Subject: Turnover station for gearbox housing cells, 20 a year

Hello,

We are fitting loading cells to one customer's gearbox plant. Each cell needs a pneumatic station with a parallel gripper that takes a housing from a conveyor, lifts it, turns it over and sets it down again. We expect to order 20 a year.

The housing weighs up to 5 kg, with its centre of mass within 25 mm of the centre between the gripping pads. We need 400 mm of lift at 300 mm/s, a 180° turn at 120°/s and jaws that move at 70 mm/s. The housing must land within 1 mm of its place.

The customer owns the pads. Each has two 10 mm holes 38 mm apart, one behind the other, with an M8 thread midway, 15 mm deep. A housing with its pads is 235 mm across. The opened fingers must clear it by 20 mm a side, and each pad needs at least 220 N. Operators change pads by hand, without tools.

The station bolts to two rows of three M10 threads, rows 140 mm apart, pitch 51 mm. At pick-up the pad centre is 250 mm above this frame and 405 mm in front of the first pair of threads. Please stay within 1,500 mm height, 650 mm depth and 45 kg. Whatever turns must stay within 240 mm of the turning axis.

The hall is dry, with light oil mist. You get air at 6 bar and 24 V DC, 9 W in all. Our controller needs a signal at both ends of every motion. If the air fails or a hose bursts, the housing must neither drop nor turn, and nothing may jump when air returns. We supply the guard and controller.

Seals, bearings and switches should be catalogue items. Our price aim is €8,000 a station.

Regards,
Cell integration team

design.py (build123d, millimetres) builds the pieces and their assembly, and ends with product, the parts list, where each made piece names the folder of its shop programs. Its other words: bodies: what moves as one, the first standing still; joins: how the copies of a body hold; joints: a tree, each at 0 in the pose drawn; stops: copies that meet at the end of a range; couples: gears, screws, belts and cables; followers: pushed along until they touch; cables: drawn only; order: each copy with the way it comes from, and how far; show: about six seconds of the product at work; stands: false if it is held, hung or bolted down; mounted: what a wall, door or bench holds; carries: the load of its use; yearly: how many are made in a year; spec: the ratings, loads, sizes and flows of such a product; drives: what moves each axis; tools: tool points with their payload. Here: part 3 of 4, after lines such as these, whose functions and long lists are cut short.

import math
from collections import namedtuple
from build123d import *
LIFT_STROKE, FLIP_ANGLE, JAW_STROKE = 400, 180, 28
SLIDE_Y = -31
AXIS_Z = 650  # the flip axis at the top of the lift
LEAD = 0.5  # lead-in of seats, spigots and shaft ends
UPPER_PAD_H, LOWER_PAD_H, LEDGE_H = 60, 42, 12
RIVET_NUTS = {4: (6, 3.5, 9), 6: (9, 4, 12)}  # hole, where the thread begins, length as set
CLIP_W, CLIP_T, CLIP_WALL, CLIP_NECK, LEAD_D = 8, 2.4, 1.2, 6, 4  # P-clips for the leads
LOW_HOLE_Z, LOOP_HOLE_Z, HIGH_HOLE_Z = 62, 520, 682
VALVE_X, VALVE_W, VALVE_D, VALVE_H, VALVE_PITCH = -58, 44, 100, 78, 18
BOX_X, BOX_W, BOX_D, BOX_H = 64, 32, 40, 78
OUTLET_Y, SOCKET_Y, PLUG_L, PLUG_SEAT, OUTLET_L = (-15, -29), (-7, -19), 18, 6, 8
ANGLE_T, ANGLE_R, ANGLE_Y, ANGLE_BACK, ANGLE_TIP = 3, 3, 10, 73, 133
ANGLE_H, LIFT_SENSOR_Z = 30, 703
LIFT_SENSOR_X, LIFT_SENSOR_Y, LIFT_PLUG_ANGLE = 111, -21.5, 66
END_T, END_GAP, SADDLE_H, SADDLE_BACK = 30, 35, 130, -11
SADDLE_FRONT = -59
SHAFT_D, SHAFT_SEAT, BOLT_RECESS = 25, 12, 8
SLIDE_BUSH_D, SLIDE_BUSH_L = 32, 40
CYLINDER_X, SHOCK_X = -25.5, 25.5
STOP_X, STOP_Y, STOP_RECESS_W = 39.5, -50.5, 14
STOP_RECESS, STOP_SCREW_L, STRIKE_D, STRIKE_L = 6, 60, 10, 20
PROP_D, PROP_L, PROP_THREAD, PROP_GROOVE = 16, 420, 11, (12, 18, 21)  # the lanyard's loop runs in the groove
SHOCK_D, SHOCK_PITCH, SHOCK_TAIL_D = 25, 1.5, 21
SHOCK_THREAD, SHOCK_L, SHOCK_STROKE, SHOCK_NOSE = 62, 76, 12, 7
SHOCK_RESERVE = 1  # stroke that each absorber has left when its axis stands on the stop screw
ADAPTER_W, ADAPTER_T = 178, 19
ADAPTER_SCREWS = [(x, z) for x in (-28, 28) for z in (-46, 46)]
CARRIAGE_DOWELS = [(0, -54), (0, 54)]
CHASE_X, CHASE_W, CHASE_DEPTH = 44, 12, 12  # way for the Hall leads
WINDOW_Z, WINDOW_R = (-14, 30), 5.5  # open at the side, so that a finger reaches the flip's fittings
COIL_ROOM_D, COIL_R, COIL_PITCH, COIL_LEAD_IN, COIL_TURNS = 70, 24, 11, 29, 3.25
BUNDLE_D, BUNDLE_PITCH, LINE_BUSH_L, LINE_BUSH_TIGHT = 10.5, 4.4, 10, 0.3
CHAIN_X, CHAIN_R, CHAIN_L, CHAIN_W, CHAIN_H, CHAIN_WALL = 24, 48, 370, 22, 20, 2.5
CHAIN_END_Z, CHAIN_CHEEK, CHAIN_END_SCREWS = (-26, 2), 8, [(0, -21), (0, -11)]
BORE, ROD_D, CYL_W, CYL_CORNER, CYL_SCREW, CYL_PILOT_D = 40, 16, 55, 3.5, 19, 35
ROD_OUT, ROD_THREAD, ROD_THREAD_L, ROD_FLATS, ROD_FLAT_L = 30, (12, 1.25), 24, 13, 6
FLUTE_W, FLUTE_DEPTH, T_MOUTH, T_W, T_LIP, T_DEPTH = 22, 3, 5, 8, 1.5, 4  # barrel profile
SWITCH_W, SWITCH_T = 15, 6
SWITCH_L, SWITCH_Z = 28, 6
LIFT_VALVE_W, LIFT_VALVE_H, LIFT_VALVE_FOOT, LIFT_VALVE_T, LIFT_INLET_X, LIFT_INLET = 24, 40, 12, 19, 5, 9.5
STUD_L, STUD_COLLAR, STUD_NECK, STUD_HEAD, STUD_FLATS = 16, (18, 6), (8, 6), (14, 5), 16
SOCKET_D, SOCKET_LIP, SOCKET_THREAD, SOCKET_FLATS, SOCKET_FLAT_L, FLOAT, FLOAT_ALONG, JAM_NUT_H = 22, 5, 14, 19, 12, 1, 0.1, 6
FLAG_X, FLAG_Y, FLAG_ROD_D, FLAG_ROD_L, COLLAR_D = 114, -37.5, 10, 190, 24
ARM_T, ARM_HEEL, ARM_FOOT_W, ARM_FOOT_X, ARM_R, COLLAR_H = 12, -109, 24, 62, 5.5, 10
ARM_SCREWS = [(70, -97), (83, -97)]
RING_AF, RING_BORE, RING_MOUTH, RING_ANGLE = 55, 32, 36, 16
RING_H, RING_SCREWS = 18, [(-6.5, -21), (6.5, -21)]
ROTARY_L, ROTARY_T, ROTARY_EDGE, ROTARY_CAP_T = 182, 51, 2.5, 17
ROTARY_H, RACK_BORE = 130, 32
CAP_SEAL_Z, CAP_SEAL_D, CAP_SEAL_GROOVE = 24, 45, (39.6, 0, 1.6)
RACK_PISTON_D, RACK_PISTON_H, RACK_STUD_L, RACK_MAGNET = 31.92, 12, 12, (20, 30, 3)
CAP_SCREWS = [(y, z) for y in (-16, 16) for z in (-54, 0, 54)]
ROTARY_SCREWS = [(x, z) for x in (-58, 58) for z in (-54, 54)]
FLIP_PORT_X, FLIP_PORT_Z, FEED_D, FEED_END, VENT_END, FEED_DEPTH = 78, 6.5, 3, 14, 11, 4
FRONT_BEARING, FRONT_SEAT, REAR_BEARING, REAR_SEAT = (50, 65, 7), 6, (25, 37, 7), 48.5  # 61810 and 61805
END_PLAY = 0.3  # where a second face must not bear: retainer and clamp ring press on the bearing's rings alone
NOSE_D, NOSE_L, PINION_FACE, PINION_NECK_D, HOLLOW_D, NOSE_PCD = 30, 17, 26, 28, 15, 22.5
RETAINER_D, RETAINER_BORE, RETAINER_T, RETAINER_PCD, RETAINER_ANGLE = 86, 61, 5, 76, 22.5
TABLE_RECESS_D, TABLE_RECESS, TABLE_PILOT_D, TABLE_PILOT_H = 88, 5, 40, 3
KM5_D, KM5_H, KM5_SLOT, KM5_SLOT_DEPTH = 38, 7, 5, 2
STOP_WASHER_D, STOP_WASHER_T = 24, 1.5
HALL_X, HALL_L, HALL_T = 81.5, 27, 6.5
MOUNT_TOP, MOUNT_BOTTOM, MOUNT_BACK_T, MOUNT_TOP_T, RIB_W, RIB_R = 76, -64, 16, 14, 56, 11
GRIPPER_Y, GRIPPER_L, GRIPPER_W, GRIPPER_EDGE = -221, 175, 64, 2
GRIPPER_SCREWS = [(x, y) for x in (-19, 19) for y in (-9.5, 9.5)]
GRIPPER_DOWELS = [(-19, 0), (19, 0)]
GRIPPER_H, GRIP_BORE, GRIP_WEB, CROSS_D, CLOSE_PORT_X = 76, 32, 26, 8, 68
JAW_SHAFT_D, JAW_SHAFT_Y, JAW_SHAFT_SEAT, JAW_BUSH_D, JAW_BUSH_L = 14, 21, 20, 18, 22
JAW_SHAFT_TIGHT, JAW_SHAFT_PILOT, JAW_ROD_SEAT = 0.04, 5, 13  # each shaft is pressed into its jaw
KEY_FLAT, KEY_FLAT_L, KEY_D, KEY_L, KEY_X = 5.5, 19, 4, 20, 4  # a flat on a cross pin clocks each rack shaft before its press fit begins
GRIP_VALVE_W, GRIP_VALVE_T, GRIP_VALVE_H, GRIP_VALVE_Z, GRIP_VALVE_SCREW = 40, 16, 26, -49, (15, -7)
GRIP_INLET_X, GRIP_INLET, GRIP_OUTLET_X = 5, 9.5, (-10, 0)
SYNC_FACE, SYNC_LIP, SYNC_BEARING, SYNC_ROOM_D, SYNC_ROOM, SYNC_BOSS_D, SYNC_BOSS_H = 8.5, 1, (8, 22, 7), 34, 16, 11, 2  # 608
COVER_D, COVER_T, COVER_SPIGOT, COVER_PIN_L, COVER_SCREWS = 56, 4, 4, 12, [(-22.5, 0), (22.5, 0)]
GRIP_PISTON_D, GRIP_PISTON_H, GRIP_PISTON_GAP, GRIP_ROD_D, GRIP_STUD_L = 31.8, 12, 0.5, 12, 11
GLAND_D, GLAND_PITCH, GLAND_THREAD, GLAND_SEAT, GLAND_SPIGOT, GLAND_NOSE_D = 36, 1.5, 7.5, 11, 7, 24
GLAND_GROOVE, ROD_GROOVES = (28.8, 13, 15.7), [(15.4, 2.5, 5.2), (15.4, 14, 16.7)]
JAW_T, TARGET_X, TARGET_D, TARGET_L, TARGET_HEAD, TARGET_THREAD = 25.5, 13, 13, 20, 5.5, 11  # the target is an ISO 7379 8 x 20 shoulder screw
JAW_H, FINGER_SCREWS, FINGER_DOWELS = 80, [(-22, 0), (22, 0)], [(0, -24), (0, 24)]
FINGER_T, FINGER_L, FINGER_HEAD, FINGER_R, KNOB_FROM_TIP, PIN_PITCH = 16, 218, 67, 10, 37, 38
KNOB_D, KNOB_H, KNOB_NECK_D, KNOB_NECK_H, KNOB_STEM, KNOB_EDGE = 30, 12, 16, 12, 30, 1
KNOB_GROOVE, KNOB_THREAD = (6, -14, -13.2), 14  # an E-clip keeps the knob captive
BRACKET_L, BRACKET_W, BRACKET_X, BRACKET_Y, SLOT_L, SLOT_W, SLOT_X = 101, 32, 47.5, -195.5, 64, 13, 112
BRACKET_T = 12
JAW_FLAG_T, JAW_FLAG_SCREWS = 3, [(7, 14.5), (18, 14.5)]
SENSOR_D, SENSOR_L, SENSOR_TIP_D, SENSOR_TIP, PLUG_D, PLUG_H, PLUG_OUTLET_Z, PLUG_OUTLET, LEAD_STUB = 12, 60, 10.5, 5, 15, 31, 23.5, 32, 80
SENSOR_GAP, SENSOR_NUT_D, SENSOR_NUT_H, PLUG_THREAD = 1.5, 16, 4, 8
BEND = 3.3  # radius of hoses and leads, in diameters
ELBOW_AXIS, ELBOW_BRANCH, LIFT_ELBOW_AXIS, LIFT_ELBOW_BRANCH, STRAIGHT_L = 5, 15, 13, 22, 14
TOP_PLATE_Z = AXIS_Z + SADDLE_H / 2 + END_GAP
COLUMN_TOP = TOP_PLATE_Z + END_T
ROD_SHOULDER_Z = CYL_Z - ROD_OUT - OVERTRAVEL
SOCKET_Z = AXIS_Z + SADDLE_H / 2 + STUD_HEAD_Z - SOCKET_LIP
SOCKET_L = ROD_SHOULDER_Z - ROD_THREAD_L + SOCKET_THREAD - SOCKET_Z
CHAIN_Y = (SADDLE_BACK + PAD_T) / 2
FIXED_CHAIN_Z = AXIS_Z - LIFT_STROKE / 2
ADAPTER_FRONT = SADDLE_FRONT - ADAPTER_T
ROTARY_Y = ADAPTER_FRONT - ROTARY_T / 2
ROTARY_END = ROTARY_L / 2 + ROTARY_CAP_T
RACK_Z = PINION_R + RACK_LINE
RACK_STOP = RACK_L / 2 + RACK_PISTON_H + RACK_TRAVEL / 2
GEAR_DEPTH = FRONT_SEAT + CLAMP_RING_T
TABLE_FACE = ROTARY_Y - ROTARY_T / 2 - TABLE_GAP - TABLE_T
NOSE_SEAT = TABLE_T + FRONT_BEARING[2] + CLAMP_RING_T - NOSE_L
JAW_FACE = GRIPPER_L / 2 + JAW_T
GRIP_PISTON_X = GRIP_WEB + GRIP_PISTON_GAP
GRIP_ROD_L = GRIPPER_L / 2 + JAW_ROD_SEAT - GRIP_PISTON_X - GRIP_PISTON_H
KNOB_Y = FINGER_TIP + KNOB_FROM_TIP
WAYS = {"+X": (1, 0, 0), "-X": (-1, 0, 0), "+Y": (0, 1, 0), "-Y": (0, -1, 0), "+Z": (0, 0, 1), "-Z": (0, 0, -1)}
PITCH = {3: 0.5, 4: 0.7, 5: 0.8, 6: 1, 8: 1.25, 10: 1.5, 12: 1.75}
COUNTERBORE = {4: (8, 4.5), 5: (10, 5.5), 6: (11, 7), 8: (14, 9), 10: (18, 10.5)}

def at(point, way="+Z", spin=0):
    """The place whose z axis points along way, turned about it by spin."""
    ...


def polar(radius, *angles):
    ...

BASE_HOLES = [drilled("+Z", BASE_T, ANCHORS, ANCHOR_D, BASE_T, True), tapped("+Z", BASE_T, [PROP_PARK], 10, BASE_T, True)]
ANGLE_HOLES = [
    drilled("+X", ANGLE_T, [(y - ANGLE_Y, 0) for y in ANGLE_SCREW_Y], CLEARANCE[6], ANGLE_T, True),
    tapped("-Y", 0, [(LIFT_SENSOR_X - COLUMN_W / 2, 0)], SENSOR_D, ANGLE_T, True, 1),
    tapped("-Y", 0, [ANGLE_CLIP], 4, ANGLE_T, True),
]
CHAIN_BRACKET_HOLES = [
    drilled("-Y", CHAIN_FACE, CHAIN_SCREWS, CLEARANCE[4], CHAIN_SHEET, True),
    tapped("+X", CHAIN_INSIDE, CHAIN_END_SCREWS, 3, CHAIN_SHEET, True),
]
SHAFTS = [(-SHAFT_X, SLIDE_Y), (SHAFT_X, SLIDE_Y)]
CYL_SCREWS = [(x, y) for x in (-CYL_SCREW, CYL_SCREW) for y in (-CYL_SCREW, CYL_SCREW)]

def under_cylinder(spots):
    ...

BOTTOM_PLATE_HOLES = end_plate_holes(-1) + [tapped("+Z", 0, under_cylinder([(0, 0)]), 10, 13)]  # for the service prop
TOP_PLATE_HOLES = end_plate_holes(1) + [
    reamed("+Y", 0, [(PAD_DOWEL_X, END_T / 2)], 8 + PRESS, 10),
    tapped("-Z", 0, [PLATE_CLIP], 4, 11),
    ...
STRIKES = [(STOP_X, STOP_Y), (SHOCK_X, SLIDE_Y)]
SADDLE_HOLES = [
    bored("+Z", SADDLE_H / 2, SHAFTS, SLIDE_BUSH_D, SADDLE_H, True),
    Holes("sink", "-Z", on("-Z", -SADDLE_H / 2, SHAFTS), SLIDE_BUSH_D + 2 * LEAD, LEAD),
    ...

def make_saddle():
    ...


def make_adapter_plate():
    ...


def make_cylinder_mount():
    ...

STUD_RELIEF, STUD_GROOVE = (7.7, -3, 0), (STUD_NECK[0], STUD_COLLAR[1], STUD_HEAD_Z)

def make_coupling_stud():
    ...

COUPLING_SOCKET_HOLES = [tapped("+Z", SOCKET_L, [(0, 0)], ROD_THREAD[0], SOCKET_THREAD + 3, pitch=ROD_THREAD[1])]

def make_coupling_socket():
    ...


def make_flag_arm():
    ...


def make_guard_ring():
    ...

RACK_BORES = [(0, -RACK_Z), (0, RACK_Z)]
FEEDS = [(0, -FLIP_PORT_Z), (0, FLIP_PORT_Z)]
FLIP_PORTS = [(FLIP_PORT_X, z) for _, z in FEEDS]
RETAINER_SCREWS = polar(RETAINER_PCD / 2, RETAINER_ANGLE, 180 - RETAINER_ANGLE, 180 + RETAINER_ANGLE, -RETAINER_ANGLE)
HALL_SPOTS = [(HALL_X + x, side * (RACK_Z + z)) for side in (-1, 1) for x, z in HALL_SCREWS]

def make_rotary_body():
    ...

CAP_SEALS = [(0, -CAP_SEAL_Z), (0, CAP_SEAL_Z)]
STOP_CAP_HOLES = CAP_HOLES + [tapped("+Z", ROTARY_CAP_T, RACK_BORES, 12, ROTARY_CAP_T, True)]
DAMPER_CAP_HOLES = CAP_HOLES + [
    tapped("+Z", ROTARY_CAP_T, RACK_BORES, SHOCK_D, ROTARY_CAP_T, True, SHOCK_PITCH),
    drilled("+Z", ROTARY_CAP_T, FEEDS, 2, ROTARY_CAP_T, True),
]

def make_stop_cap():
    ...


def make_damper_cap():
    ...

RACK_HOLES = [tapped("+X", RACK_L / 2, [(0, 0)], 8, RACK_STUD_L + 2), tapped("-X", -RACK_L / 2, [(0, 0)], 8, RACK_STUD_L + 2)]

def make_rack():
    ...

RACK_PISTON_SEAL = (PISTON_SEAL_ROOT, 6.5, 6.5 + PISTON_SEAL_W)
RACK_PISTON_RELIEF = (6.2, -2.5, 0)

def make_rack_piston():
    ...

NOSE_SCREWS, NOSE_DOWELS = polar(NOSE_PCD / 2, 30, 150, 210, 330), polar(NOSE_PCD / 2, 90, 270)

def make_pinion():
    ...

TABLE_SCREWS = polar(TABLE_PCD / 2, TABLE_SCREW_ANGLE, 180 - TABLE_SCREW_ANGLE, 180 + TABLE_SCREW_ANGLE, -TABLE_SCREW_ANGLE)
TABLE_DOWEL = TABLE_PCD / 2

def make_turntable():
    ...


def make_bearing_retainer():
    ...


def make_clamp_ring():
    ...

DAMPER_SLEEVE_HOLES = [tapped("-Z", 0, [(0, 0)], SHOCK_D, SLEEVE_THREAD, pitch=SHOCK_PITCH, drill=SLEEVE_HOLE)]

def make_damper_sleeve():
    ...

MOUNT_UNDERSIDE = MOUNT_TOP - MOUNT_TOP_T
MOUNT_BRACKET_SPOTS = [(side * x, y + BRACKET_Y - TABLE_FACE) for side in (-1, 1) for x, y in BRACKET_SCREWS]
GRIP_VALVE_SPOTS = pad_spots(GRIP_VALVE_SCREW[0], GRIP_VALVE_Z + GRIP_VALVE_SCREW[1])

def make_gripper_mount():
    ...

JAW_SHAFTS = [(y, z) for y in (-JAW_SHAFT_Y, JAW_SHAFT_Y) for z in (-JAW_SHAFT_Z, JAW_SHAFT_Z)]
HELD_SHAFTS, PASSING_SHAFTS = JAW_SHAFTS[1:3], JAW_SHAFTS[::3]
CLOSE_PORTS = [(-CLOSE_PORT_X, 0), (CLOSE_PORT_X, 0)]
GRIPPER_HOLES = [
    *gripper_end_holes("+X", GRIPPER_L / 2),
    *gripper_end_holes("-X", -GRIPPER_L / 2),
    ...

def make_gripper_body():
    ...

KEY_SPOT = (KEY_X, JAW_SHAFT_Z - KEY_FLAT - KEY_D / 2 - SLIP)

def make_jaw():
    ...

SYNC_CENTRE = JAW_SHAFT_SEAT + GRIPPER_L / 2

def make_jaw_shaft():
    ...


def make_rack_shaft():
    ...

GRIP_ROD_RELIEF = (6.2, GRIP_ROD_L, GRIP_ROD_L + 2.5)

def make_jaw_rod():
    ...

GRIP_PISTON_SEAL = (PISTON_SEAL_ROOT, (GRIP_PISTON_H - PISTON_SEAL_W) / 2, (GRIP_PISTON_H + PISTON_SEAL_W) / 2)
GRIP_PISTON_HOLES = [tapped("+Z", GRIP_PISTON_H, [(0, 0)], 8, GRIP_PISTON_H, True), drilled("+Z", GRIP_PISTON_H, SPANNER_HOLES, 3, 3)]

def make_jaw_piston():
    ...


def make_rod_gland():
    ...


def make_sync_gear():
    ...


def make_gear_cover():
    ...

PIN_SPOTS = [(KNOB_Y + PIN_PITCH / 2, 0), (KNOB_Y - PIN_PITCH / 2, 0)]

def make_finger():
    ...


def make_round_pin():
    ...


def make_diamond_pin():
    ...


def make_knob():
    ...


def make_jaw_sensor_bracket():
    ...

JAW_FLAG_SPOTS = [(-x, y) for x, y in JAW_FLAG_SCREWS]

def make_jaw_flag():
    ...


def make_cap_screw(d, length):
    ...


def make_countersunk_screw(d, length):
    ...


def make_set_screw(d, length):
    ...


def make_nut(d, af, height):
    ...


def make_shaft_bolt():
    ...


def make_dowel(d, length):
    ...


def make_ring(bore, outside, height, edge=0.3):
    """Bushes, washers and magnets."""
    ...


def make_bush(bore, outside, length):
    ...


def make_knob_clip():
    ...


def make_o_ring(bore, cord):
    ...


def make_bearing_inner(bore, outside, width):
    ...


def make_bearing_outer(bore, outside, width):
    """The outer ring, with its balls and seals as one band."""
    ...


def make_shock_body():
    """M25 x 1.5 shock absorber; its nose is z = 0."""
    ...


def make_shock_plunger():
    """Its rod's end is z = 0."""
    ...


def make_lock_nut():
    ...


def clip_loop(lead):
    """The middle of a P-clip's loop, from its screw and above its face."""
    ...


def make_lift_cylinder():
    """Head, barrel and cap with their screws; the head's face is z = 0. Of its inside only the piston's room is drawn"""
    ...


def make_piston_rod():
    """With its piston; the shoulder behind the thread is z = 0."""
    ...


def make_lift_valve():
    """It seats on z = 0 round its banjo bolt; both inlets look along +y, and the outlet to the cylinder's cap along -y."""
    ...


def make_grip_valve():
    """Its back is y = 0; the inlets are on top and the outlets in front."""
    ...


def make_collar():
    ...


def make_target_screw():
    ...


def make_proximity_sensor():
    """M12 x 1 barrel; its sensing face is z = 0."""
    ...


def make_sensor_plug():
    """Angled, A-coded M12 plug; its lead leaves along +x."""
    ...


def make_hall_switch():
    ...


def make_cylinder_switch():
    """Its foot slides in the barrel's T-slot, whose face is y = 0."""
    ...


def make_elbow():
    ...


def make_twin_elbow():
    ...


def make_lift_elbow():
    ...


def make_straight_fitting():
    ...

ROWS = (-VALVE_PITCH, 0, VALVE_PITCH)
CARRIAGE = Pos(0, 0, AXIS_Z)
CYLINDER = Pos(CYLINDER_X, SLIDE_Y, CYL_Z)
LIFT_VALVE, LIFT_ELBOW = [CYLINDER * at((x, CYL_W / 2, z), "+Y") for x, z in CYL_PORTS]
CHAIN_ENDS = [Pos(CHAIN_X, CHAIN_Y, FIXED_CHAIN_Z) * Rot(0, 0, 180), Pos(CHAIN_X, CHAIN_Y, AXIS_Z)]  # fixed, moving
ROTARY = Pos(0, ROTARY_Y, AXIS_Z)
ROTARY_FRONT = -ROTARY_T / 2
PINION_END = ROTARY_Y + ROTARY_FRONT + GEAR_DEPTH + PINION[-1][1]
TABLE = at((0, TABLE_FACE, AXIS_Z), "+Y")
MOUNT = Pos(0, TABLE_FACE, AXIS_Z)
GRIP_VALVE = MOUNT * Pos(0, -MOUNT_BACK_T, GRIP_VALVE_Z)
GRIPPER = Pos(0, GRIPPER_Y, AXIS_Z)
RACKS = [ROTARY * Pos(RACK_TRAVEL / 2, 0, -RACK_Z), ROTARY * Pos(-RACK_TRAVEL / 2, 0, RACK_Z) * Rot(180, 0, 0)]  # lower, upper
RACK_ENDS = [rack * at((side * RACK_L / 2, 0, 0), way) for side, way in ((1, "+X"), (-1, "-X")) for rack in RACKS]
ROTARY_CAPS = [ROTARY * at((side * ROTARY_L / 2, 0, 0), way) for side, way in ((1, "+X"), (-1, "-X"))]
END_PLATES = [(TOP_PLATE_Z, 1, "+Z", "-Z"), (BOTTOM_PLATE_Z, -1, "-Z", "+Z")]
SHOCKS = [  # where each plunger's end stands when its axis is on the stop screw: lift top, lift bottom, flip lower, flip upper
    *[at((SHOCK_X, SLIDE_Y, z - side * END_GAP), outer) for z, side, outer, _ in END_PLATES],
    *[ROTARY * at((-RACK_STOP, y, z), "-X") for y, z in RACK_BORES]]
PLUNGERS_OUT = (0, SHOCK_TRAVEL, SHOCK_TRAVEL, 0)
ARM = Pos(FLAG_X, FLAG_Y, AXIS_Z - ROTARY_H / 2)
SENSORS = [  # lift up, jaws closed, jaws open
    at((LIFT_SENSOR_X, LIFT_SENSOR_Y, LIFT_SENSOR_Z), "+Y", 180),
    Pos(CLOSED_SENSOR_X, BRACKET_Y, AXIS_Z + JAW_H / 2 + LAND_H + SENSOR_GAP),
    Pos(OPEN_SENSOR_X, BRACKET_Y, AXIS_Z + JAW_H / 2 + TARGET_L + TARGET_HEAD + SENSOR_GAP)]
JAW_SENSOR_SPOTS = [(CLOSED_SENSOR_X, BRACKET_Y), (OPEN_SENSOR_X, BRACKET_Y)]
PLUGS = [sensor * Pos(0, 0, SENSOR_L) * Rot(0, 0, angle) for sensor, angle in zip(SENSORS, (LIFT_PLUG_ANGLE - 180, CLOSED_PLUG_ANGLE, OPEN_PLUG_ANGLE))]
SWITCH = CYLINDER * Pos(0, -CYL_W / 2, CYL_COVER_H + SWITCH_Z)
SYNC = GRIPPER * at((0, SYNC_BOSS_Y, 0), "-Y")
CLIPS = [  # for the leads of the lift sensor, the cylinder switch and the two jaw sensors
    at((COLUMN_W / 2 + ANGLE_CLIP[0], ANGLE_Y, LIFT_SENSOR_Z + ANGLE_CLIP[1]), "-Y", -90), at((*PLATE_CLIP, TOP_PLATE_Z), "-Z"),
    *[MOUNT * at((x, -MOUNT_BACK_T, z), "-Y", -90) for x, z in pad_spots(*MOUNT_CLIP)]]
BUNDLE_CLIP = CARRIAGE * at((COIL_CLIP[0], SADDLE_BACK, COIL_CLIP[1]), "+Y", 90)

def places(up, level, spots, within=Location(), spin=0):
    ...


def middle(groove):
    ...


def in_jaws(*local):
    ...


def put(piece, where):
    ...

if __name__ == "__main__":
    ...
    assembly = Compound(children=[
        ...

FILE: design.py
        *put(make_shaft_bolt(), [p for z, side, outer, _ in END_PLATES for p in places(outer, z + side * (END_T - BOLT_RECESS), SHAFTS, spin=30)]),  # Shaft bolt
        *put(make_set_screw(8, STOP_SCREW_L), [at((STOP_X, STOP_Y, z + side * (STOP_SCREW_L - END_GAP)), outer) for z, side, outer, _ in END_PLATES]),  # Lift stop screw
        *put(make_nut(8, 13, 4), [at((STOP_X, STOP_Y, z), inner) for z, _, _, inner in END_PLATES]),  # Lift stop nut
        *put(make_shock_body(), [shock * Pos(0, 0, SHOCK_NOSE + SHOCK_RESERVE) for shock in SHOCKS]),  # Shock absorber
        *put(make_shock_plunger(), [shock * Pos(0, 0, -out) for shock, out in zip(SHOCKS, PLUNGERS_OUT)]),  # Shock plunger
        *put(make_set_screw(6, 12), [at((SHOCK_X, SLIDE_Y - SHOCK_D / 2 - 12, z + side * END_T / 2), "-Y") for z, side, *_ in END_PLATES]),  # Shock lock screw
        CARRIAGE * make_saddle(),  # Saddle-1
        *put(make_bush(SHAFT_D, SLIDE_BUSH_D, SLIDE_BUSH_L), places("-Z", SADDLE_H / 2, SHAFTS, CARRIAGE) + places("+Z", -SADDLE_H / 2, SHAFTS, CARRIAGE)),  # Slide bush
        *put(make_dowel(STRIKE_D, STRIKE_L), [CARRIAGE * at((*spot, side * SADDLE_H / 2), inner) for spot in STRIKES for _, side, _, inner in END_PLATES]),  # Strike plug

        CYLINDER * make_lift_cylinder(),  # Lift cylinder-1
        Pos(CYLINDER_X, SLIDE_Y, ROD_SHOULDER_Z) * make_piston_rod(),  # Piston rod-1
        Pos(CYLINDER_X, SLIDE_Y, COLUMN_TOP) * make_cylinder_mount(),  # Cylinder mount-1
        *put(make_cap_screw(6, 70), places("-Z", TOP_PLATE_Z, under_cylinder(CYL_SCREWS))),  # Head screw
        LIFT_VALVE * make_lift_valve(),  # Lift valve-1
        LIFT_ELBOW * Rot(0, 0, 90) * make_lift_elbow(),  # Lift elbow-1
        CARRIAGE * Pos(CYLINDER_X, SLIDE_Y, SADDLE_H / 2) * make_coupling_stud(),  # Coupling stud-1
        Pos(CYLINDER_X, SLIDE_Y, SOCKET_Z) * make_coupling_socket(),  # Coupling socket-1
        Pos(CYLINDER_X, SLIDE_Y, SOCKET_Z + SOCKET_L) * make_nut(ROD_THREAD[0], 18, JAM_NUT_H),  # Jam nut-1
        SWITCH * make_cylinder_switch(),  # Cylinder switch-1
        SWITCH * at((0, T_DEPTH - 8, SWITCH_L - 6), "-Y") * make_set_screw(3, 8),  # Switch screw-1

        CARRIAGE * Pos(0, SADDLE_FRONT, 0) * make_adapter_plate(),  # Adapter plate-1
        *put(make_cap_screw(8, 25), places("-Y", ADAPTER_FRONT + COUNTERBORE[8][1], ADAPTER_SCREWS, CARRIAGE)),  # Adapter screw
        *put(make_dowel(8, 40), places("-Y", SADDLE_FRONT + 11, CARRIAGE_DOWELS, CARRIAGE)),  # Carriage dowel
        ARM * make_flag_arm(),  # Flag arm-1
        *put(make_cap_screw(6, 25), places("-Z", -ROTARY_H / 2 - ARM_T, ARM_SCREWS, CARRIAGE)),  # Arm screw
        ARM * Rot(0, 0, RING_ANGLE) * make_guard_ring(),  # Guard ring-1
        *put(make_cap_screw(5, 20), places("-Z", -ARM_T, RING_SCREWS, ARM)),  # Ring screw
        ARM * Pos(0, 0, -ARM_T) * make_dowel(FLAG_ROD_D, FLAG_ROD_L),  # Flag rod-1
        Pos(FLAG_X, FLAG_Y, LIFT_SENSOR_Z - COLLAR_H / 2) * make_collar(),  # Flag collar-1
        *put(make_set_screw(5, 6), [at((FLAG_X + FLAG_ROD_D / 2 + 6, FLAG_Y, z), "+X") for z in (ARM.position.Z - ARM_T / 2, LIFT_SENSOR_Z)]),  # Flag screw

        ROTARY * make_rotary_body(),  # Rotary body-1
        *put(make_cap_screw(8, 60), places("-Y", ROTARY_FRONT + COUNTERBORE[8][1], ROTARY_SCREWS, ROTARY)),  # Rotary screw
        ROTARY_CAPS[0] * make_stop_cap(),  # Stop cap-1
        ROTARY_CAPS[1] * make_damper_cap(),  # Damper cap-1
        *put(make_o_ring(41, 2), [ROTARY_CAPS[0] * Pos(*spot, 0) * middle(CAP_SEAL_GROOVE) for spot in CAP_SEALS]),  # Cap seal
        *put(make_cap_screw(6, 20), [p for cap in ROTARY_CAPS for p in places("+Z", ROTARY_CAP_T - COUNTERBORE[6][1], CAP_SCREWS, cap)]),  # Rotary cap screw
        *put(make_set_screw(12, 45), places("+X", RACK_STOP + 45, RACK_BORES, ROTARY)),  # Flip stop screw
        *put(make_ring(12.05, STOP_WASHER_D, STOP_WASHER_T, 0.2), places("+X", ROTARY_END, RACK_BORES, ROTARY)),  # Sealing washer
        *put(make_nut(12, 18, 6), places("+X", ROTARY_END + STOP_WASHER_T, RACK_BORES, ROTARY)),  # Flip stop nut
        *put(make_lock_nut(), places("-X", -ROTARY_END, RACK_BORES, ROTARY)),  # Damper lock nut
        *put(make_damper_sleeve(), places("-X", -ROTARY_END - KM5_H, RACK_BORES, ROTARY)),  # Damper sleeve
        *put(make_rack(), RACKS),  # Rack
        *put(make_rack_piston(), RACK_ENDS),  # Rack piston
        *put(make_o_ring(27, 2.5), [end * middle(RACK_PISTON_SEAL) for end in RACK_ENDS]),  # Rack piston seal
        *put(make_ring(*RACK_MAGNET, 0.2), RACK_ENDS[:2]),  # Rack magnet
        *put(make_straight_fitting(), places("+Y", ROTARY_T / 2, FLIP_PORTS, ROTARY)),  # Flip fitting
        *put(make_hall_switch(), [ROTARY * at((HALL_X, ROTARY_FRONT - HALL_T / 2, z), way) for z, way in ((-RACK_Z, "+Y"), (RACK_Z, "-Y"))]),  # Hall switch
        *put(make_countersunk_screw(3, 12), places("-Y", ROTARY_FRONT - HALL_T, HALL_SPOTS, ROTARY)),  # Hall screw
        ROTARY * at((0, ROTARY_FRONT + GEAR_DEPTH, 0), "+Y") * make_pinion(),  # Pinion-1
        ROTARY * at((0, ROTARY_FRONT + FRONT_SEAT, 0), "+Y") * make_clamp_ring(),  # Clamp ring-1
        ROTARY * at((0, ROTARY_FRONT + FRONT_SEAT, 0), "-Y") * make_bearing_inner(*FRONT_BEARING),  # Front bearing inner-1
        ROTARY * at((0, ROTARY_FRONT + FRONT_SEAT, 0), "-Y") * make_bearing_outer(*FRONT_BEARING),  # Front bearing outer-1
        ROTARY * at((0, ROTARY_FRONT + REAR_SEAT, 0), "-Y") * make_bearing_inner(*REAR_BEARING),  # Rear bearing inner-1
        ROTARY * at((0, ROTARY_FRONT + REAR_SEAT, 0), "-Y") * make_bearing_outer(*REAR_BEARING),  # Rear bearing outer-1
        ROTARY * at((0, ROTARY_FRONT - END_PLAY, 0), "-Y") * make_bearing_retainer(),  # Bearing retainer-1
        *put(make_countersunk_screw(4, 12), places("-Y", ROTARY_FRONT - END_PLAY - RETAINER_T, RETAINER_SCREWS, ROTARY)),  # Retainer screw
        TABLE * make_turntable(),  # Turntable-1
        *put(make_cap_screw(4, 25), places("-Z", -TABLE_PILOT_H, NOSE_SCREWS, TABLE)),  # Nose screw
        *put(make_dowel(4, 20), places("-Z", NOSE_SEAT + 8, NOSE_DOWELS, TABLE)),  # Nose dowel
        TABLE * at((0, TABLE_DOWEL, 10), "-Z") * make_dowel(6, 20),  # Table dowel-1
        *put(make_ring(BUNDLE_D, HOLLOW_D + LINE_BUSH_TIGHT, LINE_BUSH_L, LEAD), [TABLE * Pos(0, 0, -TABLE_PILOT_H), at((0, PINION_END, AXIS_Z), "-Y")]),  # Line bush

        MOUNT * make_gripper_mount(),  # Gripper mount-1
        *put(make_cap_screw(8, 20), places("-Y", COUNTERBORE[8][1] - MOUNT_BACK_T, TABLE_SCREWS, MOUNT)),  # Mount screw
        GRIP_VALVE * make_grip_valve(),  # Grip valve-1
        *put(make_cap_screw(4, 25), places("-Y", -MOUNT_BACK_T - GRIP_VALVE_T, GRIP_VALVE_SPOTS, MOUNT)),  # Grip valve screw
        *put(make_jaw_sensor_bracket(), [CARRIAGE * Pos(side * BRACKET_X, BRACKET_Y, MOUNT_TOP) * Rot(0, 0, turn) for side, turn in ((-1, 180), (1, 0))]),  # Jaw sensor bracket
        *put(make_cap_screw(6, 25), places("-Z", MOUNT_UNDERSIDE, MOUNT_BRACKET_SPOTS, MOUNT)),  # Bracket screw
        SENSORS[0] * make_proximity_sensor(),  # Lift sensor-1
        *put(make_proximity_sensor(), SENSORS[1:]),  # Jaw sensor
        *put(make_sensor_plug(), PLUGS),  # Sensor plug
        *put(make_ring(SENSOR_D, SENSOR_NUT_D, SENSOR_NUT_H), places("+Z", AXIS_Z + MOUNT_TOP + BRACKET_T, JAW_SENSOR_SPOTS)),  # Sensor ring nut
        *put(make_nut(SENSOR_D, 17, SENSOR_NUT_H), places("-Z", AXIS_Z + MOUNT_TOP, JAW_SENSOR_SPOTS, spin=30)),  # Sensor nut
        GRIPPER * make_gripper_body(),  # Gripper body-1
        *put(make_cap_screw(6, 100), places("-Z", COUNTERBORE[6][1] - GRIPPER_H / 2, GRIPPER_SCREWS, GRIPPER)),  # Gripper screw
        *put(make_dowel(5, 45), places("-Z", MOUNT_TOP, GRIPPER_DOWELS, GRIPPER)),  # Gripper dowel
        *put(make_bush(JAW_SHAFT_D, JAW_BUSH_D, JAW_BUSH_L), in_jaws(*places("-X", GRIPPER_L / 2, JAW_SHAFTS))),  # Jaw bush
        *put(make_rod_gland(), in_jaws(at((GRIPPER_L / 2, 0, 0), "-X"))),  # Rod gland
        *put(make_o_ring(28, 2), in_jaws(at((GRIPPER_L / 2, 0, 0), "-X") * middle(GLAND_GROOVE))),  # Gland seal
        *put(make_o_ring(12, 2), in_jaws(*[at((GRIPPER_L / 2, 0, 0), "-X") * middle(groove) for groove in ROD_GROOVES])),  # Jaw rod seal

        GRIPPER * at((0, 0, -GRIPPER_H / 2), "-Z", -90) * make_elbow(),  # Open elbow-1
        GRIPPER * at((-CLOSE_PORT_X, 0, -GRIPPER_H / 2), "-Z") * make_twin_elbow(),  # Close twin elbow-1
        GRIPPER * at((CLOSE_PORT_X, 0, -GRIPPER_H / 2), "-Z", 90) * make_elbow(),  # Close elbow-1
        SYNC * Pos(0, 0, -SYNC_LIP) * make_sync_gear(),  # Sync gear-1
        SYNC * make_bearing_inner(*SYNC_BEARING),  # Sync bearing inner-1
        SYNC * make_bearing_outer(*SYNC_BEARING),  # Sync bearing outer-1
        GRIPPER * at((0, -GRIPPER_W / 2, 0), "+Y") * make_gear_cover(),  # Gear cover-1
        *put(make_countersunk_screw(4, 12), places("-Y", -GRIPPER_W / 2 - COVER_T, COVER_SCREWS, GRIPPER)),  # Cover screw
        *put(make_jaw(), in_jaws(Pos(GRIPPER_L / 2, 0, 0))),  # Jaw
        *put(make_rack_shaft(), in_jaws(at((SYNC_CENTRE, *HELD_SHAFTS[0]), "-X"))),  # Rack shaft
        *put(make_jaw_shaft(), in_jaws(at((SYNC_CENTRE, *HELD_SHAFTS[1]), "-X"))),  # Jaw shaft
        *put(make_jaw_rod(), in_jaws(at((GRIPPER_L / 2 + JAW_ROD_SEAT, 0, 0), "-X"))),  # Jaw rod
        *put(make_jaw_piston(), in_jaws(at((GRIP_PISTON_X + GRIP_PISTON_H, 0, 0), "-X"))),  # Jaw piston
        *put(make_o_ring(27, 2.5), in_jaws(at((GRIP_PISTON_X + GRIP_PISTON_H, 0, 0), "-X") * middle(GRIP_PISTON_SEAL))),  # Jaw piston seal
        *put(make_cap_screw(6, 16), in_jaws(at((JAW_FACE - COUNTERBORE[6][1], 0, 0), "+X"))),  # Jaw screw
        *put(make_countersunk_screw(6, 20), in_jaws(*places("+X", JAW_FACE, HELD_SHAFTS))),  # Jaw shaft screw
        *put(make_dowel(KEY_D, KEY_L), in_jaws(at((GRIPPER_L / 2 + KEY_SPOT[0], -GRIPPER_W / 2, KEY_SPOT[1]), "+Y"))),  # Key pin
        *put(make_finger(), in_jaws(Pos(JAW_FACE, 0, 0))),  # Finger
        *put(make_cap_screw(8, 20), in_jaws(*places("+X", JAW_FACE + FINGER_T - COUNTERBORE[8][1], FINGER_SCREWS))),  # Finger screw
        *put(make_dowel(6, 20), in_jaws(*places("+X", JAW_FACE - 10, FINGER_DOWELS))),  # Finger dowel
        *put(make_round_pin(), in_jaws(at((JAW_FACE, *PIN_SPOTS[0]), "-X"))),  # Round pin
        *put(make_diamond_pin(), in_jaws(at((JAW_FACE, *PIN_SPOTS[1]), "-X"))),  # Diamond pin
        *put(make_knob(), in_jaws(at((JAW_FACE + FINGER_T, KNOB_Y, 0), "+X"))),  # Knob
        *put(make_knob_clip(), in_jaws(at((JAW_FACE + FINGER_T + KNOB_GROOVE[1] + 0.05, KNOB_Y, 0), "+X"))),  # Knob clip
        CARRIAGE * Pos(GRIPPER_L / 2 + TARGET_X, BRACKET_Y, JAW_H / 2) * make_target_screw(),  # Target screw-1
        GRIPPER * Pos(-GRIPPER_L / 2, 0, JAW_H / 2) * make_jaw_flag(),  # Jaw flag-1
        *put(make_cap_screw(4, 10), places("+Z", JAW_H / 2 + JAW_FLAG_T, JAW_FLAG_SPOTS, GRIPPER * Pos(-GRIPPER_L / 2, 0, 0))),  # Jaw flag screw
    ])


# ================================================================ hoses and leads
def run(body, d, *corners):
    """A line of diameter d along corners on one body, with its bends: marks of (body, point, direction)."""
    points = [Vector(c) for c in corners]
    ways = [(b - a).normalized() for a, b in zip(points, points[1:])]
    marks = [(points[0], ways[0])]
    for corner, u, v in zip(points[1:], ways, ways[1:]):
        reach = BEND * d * math.tan(math.radians(u.get_angle(v) / 2))
        marks += [(corner - u * reach, u), (corner + v * reach, v)]
    marks.append((points[-1], ways[-1]))
    return [(body, *m) for k, m in enumerate(marks) if k == 0 or (m[0] - marks[k - 1][0]).dot(m[1]) > 1]


def down_the_column(start, deep, lane, row):
    """From a grommet down inside the column and out to a valve (lanes 0, 1) or to the sensor box (2, 3). The top row passes outside the chain's lines."""
    x, y = (-9, -2.5, 4, 10)[lane], (*OUTLET_Y, *SOCKET_Y[::-1])[lane]
    end = VALVE_X + VALVE_W / 2 + OUTLET_L if lane < 2 else BOX_X - BOX_W / 2 + PLUG_SEAT
    low, out = LOW_HOLE_Z + 7.5 * (row - 1), LOW_HOLE_Z + ROWS[row]
    aside = [((-22, -14, 14, 22)[lane], deep, LOOP_HOLE_Z)] * (row == 2)
    return [start, (start[0], deep, start[2]), *aside, (x, deep, low), (x, 11, low), (x, y, out), (end, y, out)]


CHAIN_MOUTHS = [end * Pos(CHAIN_R, 0, CHAIN_END_Z[0]) for end in CHAIN_ENDS]
FIXED_MOUTH, MOVING_MOUTH = [mouth.position for mouth in CHAIN_MOUTHS]
OUTER_LAYER = MOVING_MOUTH.X + 5  # the flip's four lines lie in the chain's outer layer, the gripper's in the two inner ones
CHAIN_BEND_Z = (MOVING_MOUTH.Z - LIFT_STROKE + FIXED_MOUTH.Z + math.pi * CHAIN_R - CHAIN_L) / 2


def round_the_bend(x, y):
    """The chain's bend is drawn where it hangs with the lift down, 6 above the bottom plate; it really rises half as fast as the lift"""
    marks = [((x, y, CHAIN_BEND_Z), "-Z"), ((CHAIN_X, y, CHAIN_BEND_Z + CHAIN_X - x), "-X"), ((2 * CHAIN_X - x, y, CHAIN_BEND_Z), "+Z")]
    return [("frame", Vector(point), Vector(WAYS[way])) for point, way in marks]


# The chain's links are drawn as one round band
CHAIN = [("carriage", MOVING_MOUTH, Vector(WAYS["-Z"])), *round_the_bend(MOVING_MOUTH.X, CHAIN_Y), ("frame", FIXED_MOUTH, Vector(WAYS["+Z"]))]


def through_the_chain(marks, d, lane, row):
    """From a line's last mark, at the chain's moving end, to its fixed end and into the column."""
    x, y, _ = marks[-1][1]
    fixed = 2 * CHAIN_X - x
    grommet = (fixed - FIXED_MOUTH.X, y + 4, LOOP_HOLE_Z + CHAIN_Y - y)
    return marks + round_the_bend(x, y) + run("frame", d, (fixed, y, FIXED_MOUTH.Z), (fixed, y, FIXED_CHAIN_Z + 10), *down_the_column(grommet, 76 - 16 * row - y, lane, row))


def in_the_clip(clip, lead=LEAD_D):
    reach, axis = clip_loop(lead)
    return (clip * Pos(reach, 0, axis)).position


def coil(angle):
    """The middle of the gripper's bundle, angle degrees after it leaves the pinion. It ends on top, heading +x."""
    rise = math.sin(math.radians(min(angle, 180) / 2))
    x, z = polar(COIL_R * rise ** 2, 90 + 360 * COIL_TURNS - angle)[0]
    return Vector(x, PINION_END + COIL_LEAD_IN * rise + COIL_PITCH * angle / 360, AXIS_Z + z)


def bundle():
    """The coil's front half turns with the table and its rear half stays with the carriage"""
    angles = [("table", a) for a in (*range(0, 180, 30), *range(180, 541, 45))] + [("carriage", a) for a in range(630, round(360 * COIL_TURNS) + 1, 45)]
    clip, x, y = in_the_clip(BUNDLE_CLIP, BUNDLE_D), MOVING_MOUTH.X - 2, CHAIN_Y - 3.5
    onward = run("carriage", 5, clip - (CLIP_W / 2, 0, 0), clip + (CLIP_W, 0, 0), (x, y, clip.Z), (x, y, MOVING_MOUTH.Z))
    return [(body, coil(a), (coil(a + 0.1) - coil(a)).normalized()) for body, a in angles] + onward


def abreast(marks, offset):
    """One line of a bundle, from its offset at the last mark. It lies without twist."""
    line, before = [], marks[-1][2]
    for body, point, way in marks[::-1]:
        if before.get_angle(way) > 0.1:
            offset = offset.rotate(Axis((0, 0, 0), before.cross(way)), before.get_angle(way))
        line, before = [(body, point + offset, way), *line], way
    return line


COILED_LINES = [abreast(bundle(), Vector(x, y, 0) * BUNDLE_PITCH / 2) for x in (-1, 1) for y in (-1, 1)]


def through_the_pinion(corners, side, layer, lane):
    """From the gripper through the hollow pinion, whose two bushes turn the line with them, and round the slack coil."""
    front = Vector(side * BUNDLE_PITCH / 2, TABLE_FACE, AXIS_Z + layer * BUNDLE_PITCH / 2)
    coiled = min(COILED_LINES, key=lambda line: (line[0][1] - front).length)
    return through_the_chain(run("table", 4, *corners, front - (0, 9, 0), front + (0, LINE_BUSH_L, 0)) + coiled, 4, lane, 1)


def out_of_the_plug(plug, reach):
    """From a sensor's pins round the angle of its plug."""
    return [(plug * Pos(x, 0, z)).position for x, z in ((0, PLUG_THREAD), (0, PLUG_OUTLET_Z), (reach, PLUG_OUTLET_Z))]


def jaw_lead(plug, clip, side, lane):
    pins, angle, far = out_of_the_plug(plug, LEAD_STUB - 2)
    way, (x, y, low), under = plug.x_axis.direction, in_the_clip(clip), BRACKET_Y + 11.5
    near = plug.position + way * ((under - BRACKET_Y) / way.Y)
    corners = [pins, angle, far, (far.X, far.Y, low), (near.X, under, low), (x + side * 20, under, low), (x + side * 13, y, low), (x - side * 11, y, low), (side * 10, TABLE_FACE - 25, AXIS_Z + 10)]
    return through_the_pinion(corners, side, 1, lane)


def grip_hose(side, lane):
    inlet = GRIP_VALVE.position + (side * GRIP_INLET_X, -GRIP_INLET, GRIP_VALVE_H / 2)
    return through_the_pinion([inlet, (side * BUNDLE_PITCH / 2, inlet.Y, AXIS_Z - BUNDLE_PITCH / 2)], side, -1, lane)


def flip_hose(layer):
    y, z = CHAIN_Y - 5.8 + 4.2 * layer, AXIS_Z + FEEDS[layer][1]
    return through_the_chain(run("carriage", 4, (FLIP_PORT_X, ADAPTER_FRONT + STRAIGHT_L, z), (OUTER_LAYER, y, z), (OUTER_LAYER, y, MOVING_MOUTH.Z)), 4, layer, 0)


def hall_lead(layer):
    x, y, z = HALL_X + HALL_L / 2, ROTARY_Y + ROTARY_FRONT - HALL_T / 2, AXIS_Z + RACK_BORES[layer][1]
    out, under, chase, top = y - 6 - 3.5 * layer, AXIS_Z - ROTARY_H / 2 - 5, CHASE_X - 2 + 4 * (1 - layer), AXIS_Z + WINDOW_Z[1] - 7.8 + 3.4 * layer
    window, chain = ADAPTER_FRONT + ADAPTER_T / 2, CHAIN_Y + 2.2 + 3.4 * layer
    corners = [(x, y, z), (x + 8, y, z), (x + 8, out, z - 14), (x + 8, out, under), (x - 4 - 3 * layer, -116 - 4 * layer, under), (chase, -116 - 4 * layer, under),
               (chase, window, under), (chase, window, top), (OUTER_LAYER, window, top), (OUTER_LAYER, chain, top), (OUTER_LAYER, chain, MOVING_MOUTH.Z)]
    return through_the_chain(run("carriage", 3, *corners), 3, 2 + layer, 0)


def lift_hose(lane):
    x, y, z = (LIFT_VALVE * Pos((2 * lane - 1) * LIFT_INLET_X, LIFT_VALVE_FOOT, LIFT_INLET)).position
    return run("frame", 6, (x, y, z), (x, y, COLUMN_TOP - UPPER_PAD_H - 6), *down_the_column((8 * lane - 7, y, HIGH_HOLE_Z - 5 + lane), 46, lane, 2))


def lift_sensor_lead():
    z, clip, under = LIFT_SENSOR_Z, in_the_clip(CLIPS[0]), ANGLE_Y + ANGLE_T / 2
    corners = [*out_of_the_plug(PLUGS[0], PLUG_OUTLET + 8), (129, 47, z - 62), (LIFT_SENSOR_X, 40, z - 90), (LIFT_SENSOR_X, under, z - 90), (100, under, clip.Z), (82, under, clip.Z), clip + (10, 0, 0)]
    return run("frame", 4, *corners, *down_the_column((9, clip.Y, clip.Z), 46, 3, 2))


def cylinder_switch_lead():
    x, y, z = SWITCH.position + Vector(0, -SWITCH_T / 2, 0)
    gap, clip = TOP_PLATE_Z - 12, in_the_clip(CLIPS[1])
    corners = [(x, y, z), (x, y, gap), clip + (0, -22, -7), clip - (0, 7, 0), (clip.X, -4, clip.Z)]
    return run("frame", 3, *corners, *down_the_column((clip.X, -4, HIGH_HOLE_Z + 10), 52, 2, 2))


ELBOW_Z, OUTLET_FACE = AXIS_Z - GRIPPER_H / 2 - ELBOW_AXIS, GRIP_VALVE.position.Y - GRIP_VALVE_T
HOSES = [
    (6, lift_hose(0)), (6, lift_hose(1)), (4, flip_hose(0)), (4, flip_hose(1)), (4, grip_hose(-1, 1)), (4, grip_hose(1, 0)),
    (6, run("frame", 6, (LIFT_VALVE * Pos(0, LIFT_VALVE_FOOT - LIFT_VALVE_H, LIFT_ELBOW_AXIS)).position, (LIFT_ELBOW * Pos(0, LIFT_ELBOW_BRANCH, LIFT_ELBOW_AXIS)).position)),
    (4, run("table", 4, (GRIP_OUTLET_X[1], OUTLET_FACE, ELBOW_Z), (0, GRIPPER_Y + ELBOW_BRANCH, ELBOW_Z))),
    (4, run("table", 4, (GRIP_OUTLET_X[0], OUTLET_FACE, ELBOW_Z), (GRIP_OUTLET_X[0], GRIPPER_Y, ELBOW_Z), (ELBOW_BRANCH - CLOSE_PORT_X, GRIPPER_Y, ELBOW_Z))),
    (4, run("table", 4, *[(side * CLOSE_PORT_X, GRIPPER_Y - ELBOW_BRANCH - out, ELBOW_Z) for side, out in ((-1, 0), (-1, 14.5), (1, 14.5), (1, 0))]))]
LEADS = [(4, jaw_lead(PLUGS[1], CLIPS[2], -1, 3)), (4, jaw_lead(PLUGS[2], CLIPS[3], 1, 2)), (4, lift_sensor_lead()), (3, cylinder_switch_lead()), (3, hall_lead(0)), (3, hall_lead(1))]


def cable(d, finish, marks):
    return {"d": d, "finish": finish, "through": [[body, [round(c, 2) for c in point], [round(c, 3) for c in way]] for body, point, way in marks]}


# ================================================================ the product
ALU, STEEL, ALLOY, SHAFTING, BRONZE, NBR = "aluminium 6061-T6", "mild steel S235", "alloy steel 42CrMo4", "hardened shaft steel", "phosphor bronze", "rubber NBR"
RED, MINT, GREY, WINE, PLUM = "#620e11 paint", "#5a8b88 anodised", "#777b8b anodised", "#630c21 anodised", "#680a41 anodised"
BAR, PAYLOAD = 0.6, 5  # N/mm2, kg
PISTON_AREA = math.pi / 4 * RACK_BORE ** 2
GRIP_FORCE = BAR * math.pi / 4 * (GRIP_BORE ** 2 - GRIP_ROD_D ** 2)
LIFT_FORCE = BAR * math.pi / 4 * (BORE ** 2 - ROD_D ** 2)
AIR_WAYS = [  # port, the room behind its piston, clear bore: flip and back, open and close
    *[(ROTARY * Pos(FLIP_PORT_X, ROTARY_T / 4, feed), ROTARY * Pos(ROTARY_L / 2 - 2, 11, z), 2) for (_, feed), (_, z) in zip(FEEDS, RACK_BORES)],
    (GRIPPER * Pos(0, 0, -GRIPPER_H / 4), GRIPPER * Pos(GRIP_WEB - 1, 0, 0), 2),
    *[(GRIPPER * Pos(x, 0, 12 - GRIPPER_H / 2), GRIPPER * Pos(math.copysign(GRIP_PISTON_X + GRIP_PISTON_H + JAW_STROKE / 2, x), 0, 11), 2) for x, _ in CLOSE_PORTS]]


def made(name, material, finish, *threads):
    return {name: {"folder": name.lower().replace(" ", "_"), "material": material, "finish": finish, **({"threads": list(threads)} if threads else {})}}


def thread(male, d, pitch, start, end):
    start, end = [p if isinstance(p, tuple) else (0, 0, p) for p in (start, end)]
    return {"male": male, "d": d, "pitch": pitch, "from": start, "to": end}


def tapped_in(table):
    """The threads of a table of holes."""
    return [thread(False, h.d, h.pitch, point, tuple(Vector(point) - Vector(WAYS[h.up]) * h.depth)) for h in table if h.pitch for point in h.at]


def unit(what, material, finish, grams=None, *threads, **more):
    """A bought part."""
    return {"bought": what, "material": material, "finish": finish, **({"grams": grams} if grams else {}), **({"threads": list(threads)} if threads else {}), **more}


def seal(what):
    return unit(what, NBR, "black rubber")


def copies(name, *numbers):
    """Name-1 to Name-n for one number n, or else the copies with these numbers."""
    return [f"{name}-{k}" for k in (range(1, numbers[0] + 1) if len(numbers) == 1 else numbers)]


def step(what, way, travel=None):
    what = [what] if isinstance(what, str) else what
    return {"put": what, **({"from": WAYS[way], "travel": travel} if way else {})}


def group(name, first, *steps):
    return {"group": name, "steps": [step(first, None), *steps]}


def jaw_body(k):
    return [f"{name}-{k}" for name in ("Jaw", "Rack shaft", "Jaw shaft", "Key pin", "Jaw rod", "Jaw screw", "Jaw piston", "Jaw piston seal", "Finger", "Round pin", "Diamond pin")] + [
        c for name in ("Jaw shaft screw", "Finger screw", "Finger dowel") for c in copies(name, 2 * k - 1, 2 * k)]


def rack_body(k):
    return [f"Rack-{k}", f"Rack magnet-{k}", *copies("Rack piston", k, k + 2), *copies("Rack piston seal", k, k + 2)]


def shock(k):
    return [f"Shock absorber-{k}", f"Shock plunger-{k}"]


def bearing(name):
    return [f"{name} bearing inner-1", f"{name} bearing outer-1"]


def end_plate_steps(k, outer, inner):
    return [step(f"Lift stop screw-{k}", outer, 70), step(f"Lift stop nut-{k}", inner, 40), step(shock(k), outer, 100), step(f"Shock lock screw-{k}", "-Y", 30)]


def chain_end_steps(k, out):
    return group(f"chain end {k}", f"Chain bracket-{k}", step(f"Chain end-{k}", out, 20), step(copies("Chain end screw", 2 * k - 1, 2 * k), out, 30))


def rack_steps(k):
    return [group(f"rack piston {k}", f"Rack piston-{k}", step(f"Rack piston seal-{k}", "+X", 20), step(f"Rack magnet-{k}", "-X", 30)),
            group(f"rack piston {k + 2}", f"Rack piston-{k + 2}", step(f"Rack piston seal-{k + 2}", "-X", 20)),
            group(f"rack {k}", f"Rack-{k}", step(f"@rack piston {k}", "+X", 30), step(f"@rack piston {k + 2}", "-X", 30))]


def jaw_drive_steps(k, out, back):
    return [group(f"gland {k}", f"Rod gland-{k}", step(f"Gland seal-{k}", back, 20), step(f"Jaw rod seal-{2 * k}", back, 20), step(f"Jaw rod seal-{2 * k - 1}", out, 20)),
            group(f"jaw piston {k}", f"Jaw piston-{k}", step(f"Jaw piston seal-{k}", back, 20), step(f"Jaw rod-{k}", out, 30)),
            group(f"jaw {k}", f"Jaw-{k}", step(f"Key pin-{k}", "-Y", 30), step([f"Rack shaft-{k}", f"Jaw shaft-{k}"], back, 30),
                  step(copies("Jaw shaft screw", 2 * k - 1, 2 * k), out, 40), step(copies("Finger dowel", 2 * k - 1, 2 * k), out, 30)),
            group(f"finger {k}", f"Finger-{k}", step([f"Round pin-{k}", f"Diamond pin-{k}"], back, 30), step(f"Knob-{k}", out, 50), step(f"Knob clip-{k}", "-Z" if k == 1 else "+Z", 12))]


def jaw_fitting_steps(k, out):
    return [step(copies("Jaw bush", *range(4 * k - 3, 4 * k + 1)), out, 40), step(f"@jaw piston {k}", out, 90), step(f"@gland {k}", out, 50)]


SHOCK = "shock absorber M25 x 1.5, 12 stroke, 20 J, self-compensating"
LIFT_CYLINDER = "pneumatic cylinder ISO 15552, 40 bore, 405 stroke, double acting, magnetic piston, captive cushion needles, G1/4, to 10 bar"
M5_STUD = thread(True, 5, 0.8, 0, -4)
STANDARD = {
    "Angle screw": "ISO4762 M6x16", "Panel screw": "ISO4762 M6x16", "Unit screw": "ISO4762 M4x12", "Clip screw": "ISO4762 M4x8",
    "Chain bracket screw": "ISO4762 M4x10", "Chain end screw": "ISO10642 M3x6", "Grip valve screw": "ISO4762 M4x25", "Jaw shaft screw": "ISO10642 M6x20", "Key pin": "ISO2338 4x20",
    "Pad screw": "ISO4762 M10x25", "Pad dowel": "ISO2338 8x20", "Shaft bolt": "ISO4017 M8x25", "Lift stop screw": "ISO4026 M8x60", "Lift stop nut": "ISO4035 M8",
    "Head screw": "ISO4762 M6x70", "Jam nut": "ISO4035 M12x1.25", "Switch screw": "ISO4026 M3x8", "Adapter screw": "ISO4762 M8x25", "Carriage dowel": "ISO2338 8x40", "Arm screw": "ISO4762 M6x25",
    "Ring screw": "ISO4762 M5x20", "Flag screw": "ISO4026 M5x6", "Rotary screw": "ISO4762 M8x60", "Rotary cap screw": "ISO4762 M6x20", "Flip stop screw": "ISO4026 M12x45",
    "Flip stop nut": "ISO4035 M12", "Hall screw": "ISO10642 M3x12", "Retainer screw": "ISO10642 M4x12", "Nose screw": "ISO4762 M4x25", "Nose dowel": "ISO2338 4x20",
    "Table dowel": "ISO2338 6x20", "Mount screw": "ISO4762 M8x20", "Bracket screw": "ISO4762 M6x25", "Gripper screw": "ISO4762 M6x100", "Gripper dowel": "ISO2338 5x45",
    "Cover screw": "ISO10642 M4x12", "Jaw screw": "ISO4762 M6x16", "Finger screw": "ISO4762 M8x20", "Finger dowel": "ISO2338 6x20", "Jaw flag screw": "ISO4762 M4x10",
    "Rack piston seal": "ORING 27x2.5", "Jaw piston seal": "ORING 27x2.5", "Knob clip": "DIN6799 6", "Gland seal": "ORING 28x2", "Jaw rod seal": "ORING 12x2", "Cap seal": "ORING 41x2",
    "Rear bearing inner": "BEARING 6805", "Rear bearing outer": "BEARING 6805", "Sync bearing inner": "BEARING 608", "Sync bearing outer": "BEARING 608"}
TINTS = {
    "Flip stop screw": "#4d227c paint", "Flip stop nut": "#4d227c paint", "Lift stop screw": "#6d2194 paint", "Shaft bolt": "#5a8b88 paint",
    "Angle screw": "#8b5a6d paint", "Bracket screw": "brass", "Gripper screw": "zinc steel"}

product = {
    "name": "Pneumatic lift, grip and turnover station",
    "yearly": 20,
    "pieces": {
        **made("Base plate", STEEL, RED, *tapped_in(BASE_HOLES)), **made("Column", STEEL, RED), **made("Column cap", STEEL, RED), **made("Upper pad", STEEL, RED), **made("Lower pad", STEEL, RED),
        **made("Lift sensor bracket", "structural steel S355", "#7a2242 paint", *tapped_in(ANGLE_HOLES)), **made("Valve panel", STEEL, RED),
        **made("Chain bracket", STEEL, "zinc steel", *tapped_in(CHAIN_BRACKET_HOLES)),
        **made("Top plate", ALU, MINT, *tapped_in(TOP_PLATE_HOLES)), **made("Bottom plate", ALU, MINT, *tapped_in(BOTTOM_PLATE_HOLES)),
        **made("Saddle", ALU, MINT, *tapped_in(SADDLE_HOLES)), **made("Guide shaft", SHAFTING, "steel"),
        **made("Cylinder mount", ALU, GREY), **made("Coupling stud", ALLOY, "blackened steel", thread(True, 10, PITCH[10], STUD_RELIEF[1], -STUD_L)),
        **made("Coupling socket", ALLOY, "blackened steel", *tapped_in(COUPLING_SOCKET_HOLES)),
        **made("Service prop", STEEL, "zinc steel", thread(True, 10, PITCH[10], STUD_RELIEF[1], -PROP_THREAD)),
        **made("Adapter plate", ALU, WINE), **made("Flag arm", STEEL, "#77648b paint"), **made("Guard ring", ALU, "#692f7e anodised"),
        **made("Rotary body", ALU, PLUM), **made("Stop cap", ALU, PLUM, *tapped_in(STOP_CAP_HOLES)), **made("Damper cap", ALU, PLUM, *tapped_in(DAMPER_CAP_HOLES)),
        **made("Rack", ALLOY, "steel", *tapped_in(RACK_HOLES)),
        **made("Rack piston", BRONZE, "bronze", thread(True, 8, 1.25, RACK_PISTON_RELIEF[1], -RACK_STUD_L)),
        **made("Pinion", ALLOY, "steel"), **made("Turntable", ALU, "#37685b anodised"), **made("Bearing retainer", "steel C45", "blackened steel"), **made("Clamp ring", ALLOY, "blackened steel"),
        **made("Damper sleeve", ALU, "#277b8b anodised", *tapped_in(DAMPER_SLEEVE_HOLES)), **made("Gripper mount", ALU, "#7a1a8e anodised"),
        **made("Gripper body", ALU, "#4a6f72 anodised", *tapped_in(GRIPPER_HOLES)),
        **made("Jaw", ALU, "#3d5e3b anodised"), **made("Jaw shaft", ALLOY, "steel"), **made("Rack shaft", ALLOY, "steel"),
        **made("Jaw rod", ALLOY, "chrome", thread(True, 8, 1.25, GRIP_ROD_RELIEF[2], GRIP_ROD_L + GRIP_STUD_L)),
        **made("Jaw piston", ALU, "aluminium", *tapped_in(GRIP_PISTON_HOLES)),
        **made("Rod gland", BRONZE, "bronze", thread(True, GLAND_D, GLAND_PITCH, 0, GLAND_THREAD)),
        **made("Sync gear", ALLOY, "steel"), **made("Gear cover", "steel C45", "blackened steel"),
        **made("Finger", ALU, "#5a5e41 anodised"),
        **made("Round pin", "tool steel O1", "#6e6818 steel"), **made("Diamond pin", "tool steel O1", "#8b6a72 steel"),
        **made("Knob", "free-cutting steel 11SMnPb30", "#321979 chrome", thread(True, 8, 1.25, KNOB_THREAD - KNOB_STEM, -KNOB_STEM)),
        **made("Jaw sensor bracket", ALU, "#308f67 anodised"), **made("Jaw flag", STEEL, "#3d5e3b paint"),
        **{name: {"bought": what, **({"finish": TINTS[name]} if name in TINTS else {})} for name, what in STANDARD.items()},
        "Front bearing inner": unit("ball bearing 61810-2RS, 50 x 65 x 7", "bearing steel 100Cr6", "steel", 20),
        "Front bearing outer": unit("ball bearing 61810-2RS, 50 x 65 x 7", "bearing steel 100Cr6", "steel", 32),
        "Strike plug": unit("hardened dowel pin DIN 6325 10 x 20, 60 HRC", "bearing steel 100Cr6", "steel"),
        "Slide bush": unit("sintered bronze bush ISO 2795 25 x 32 x 40", "sintered bronze", "bronze"),
        "Jaw bush": unit("sintered bronze bush ISO 2795 14 x 18 x 22", "sintered bronze", "bronze"),
        "Shock absorber": unit(SHOCK, "steel C45", "#922679 paint", 200, thread(True, SHOCK_D, SHOCK_PITCH, 0, SHOCK_THREAD)),
        "Shock plunger": unit(SHOCK, "steel C45", "chrome", 22),
        "Shock lock screw": unit("brass-tipped set screw M6 x 12", ALLOY, "blackened steel", 2, thread(True, 6, PITCH[6], 0, -12)),
        "Damper lock nut": unit("lock nut KM5, DIN 981 M25 x 1.5", "steel C45", "#277b8b paint", 30, thread(False, SHOCK_D, SHOCK_PITCH, 0, KM5_H)),
        "Sealing washer": unit("thread sealing washer M12, 24 x 1.5", STEEL, "#4d227c paint"),
        "Lifting eye": unit("lifting eye bolt DIN 580 M8", STEEL, "zinc steel", 60, thread(True, 8, PITCH[8], 0, -13)),
        "Soft start valve": unit("soft-start valve without coil, throttled up to 4.5 bar, free exhaust back, 8 mm plug-in stem and push-in", ALU, GREY, 40),
        **{f"{size} rivet nut": unit(f"rivet nut M{screw}, small countersunk head, for 3 mm", STEEL, "zinc steel", grams, thread(False, screw, PITCH[screw], -RIVET_NUTS[screw][1], -RIVET_NUTS[screw][2]))
           for size, screw, grams in (("Large", 6, 3), ("Small", 4, 1))},
        "Lead clip": unit("P-clip for a 4 mm lead", "PA6", "black plastic", 1),
        "Coil clip": unit("P-clip for a 10.5 mm bundle", "PA6", "black plastic", 2),
        "Chain end": unit(f"end bracket with tie comb, for the energy chain {CHAIN_W} x {CHAIN_H}, bend radius {CHAIN_R}, {CHAIN_L} long", "PA6-GF30", "black plastic", 3),
        "Line bush": seal("slit rubber bush for a 15 mm bore and a 10.5 mm bundle, 10 long"),  # drawn without its slit
        "Grommet": seal("open grommet 40 x 34 x 3"),
        "Rack magnet": unit("neodymium ring magnet 30 x 20 x 3", "neodymium", "nickel", 9),
        "Flag rod": unit("linear shaft 10 x 190", SHAFTING, "#357b0c paint"),
        "Flag collar": unit("shaft collar 10 x 24 x 10", "steel C45", "#945246 paint", 28, thread(False, 5, 0.8, (FLAG_ROD_D / 2, 0, COLLAR_H / 2), (COLLAR_D / 2, 0, COLLAR_H / 2))),
        "Target screw": unit("shoulder screw ISO 7379 8 x 20 M6", ALLOY, "#8b403d paint", 15, thread(True, 6, 1, 0, -TARGET_THREAD)),
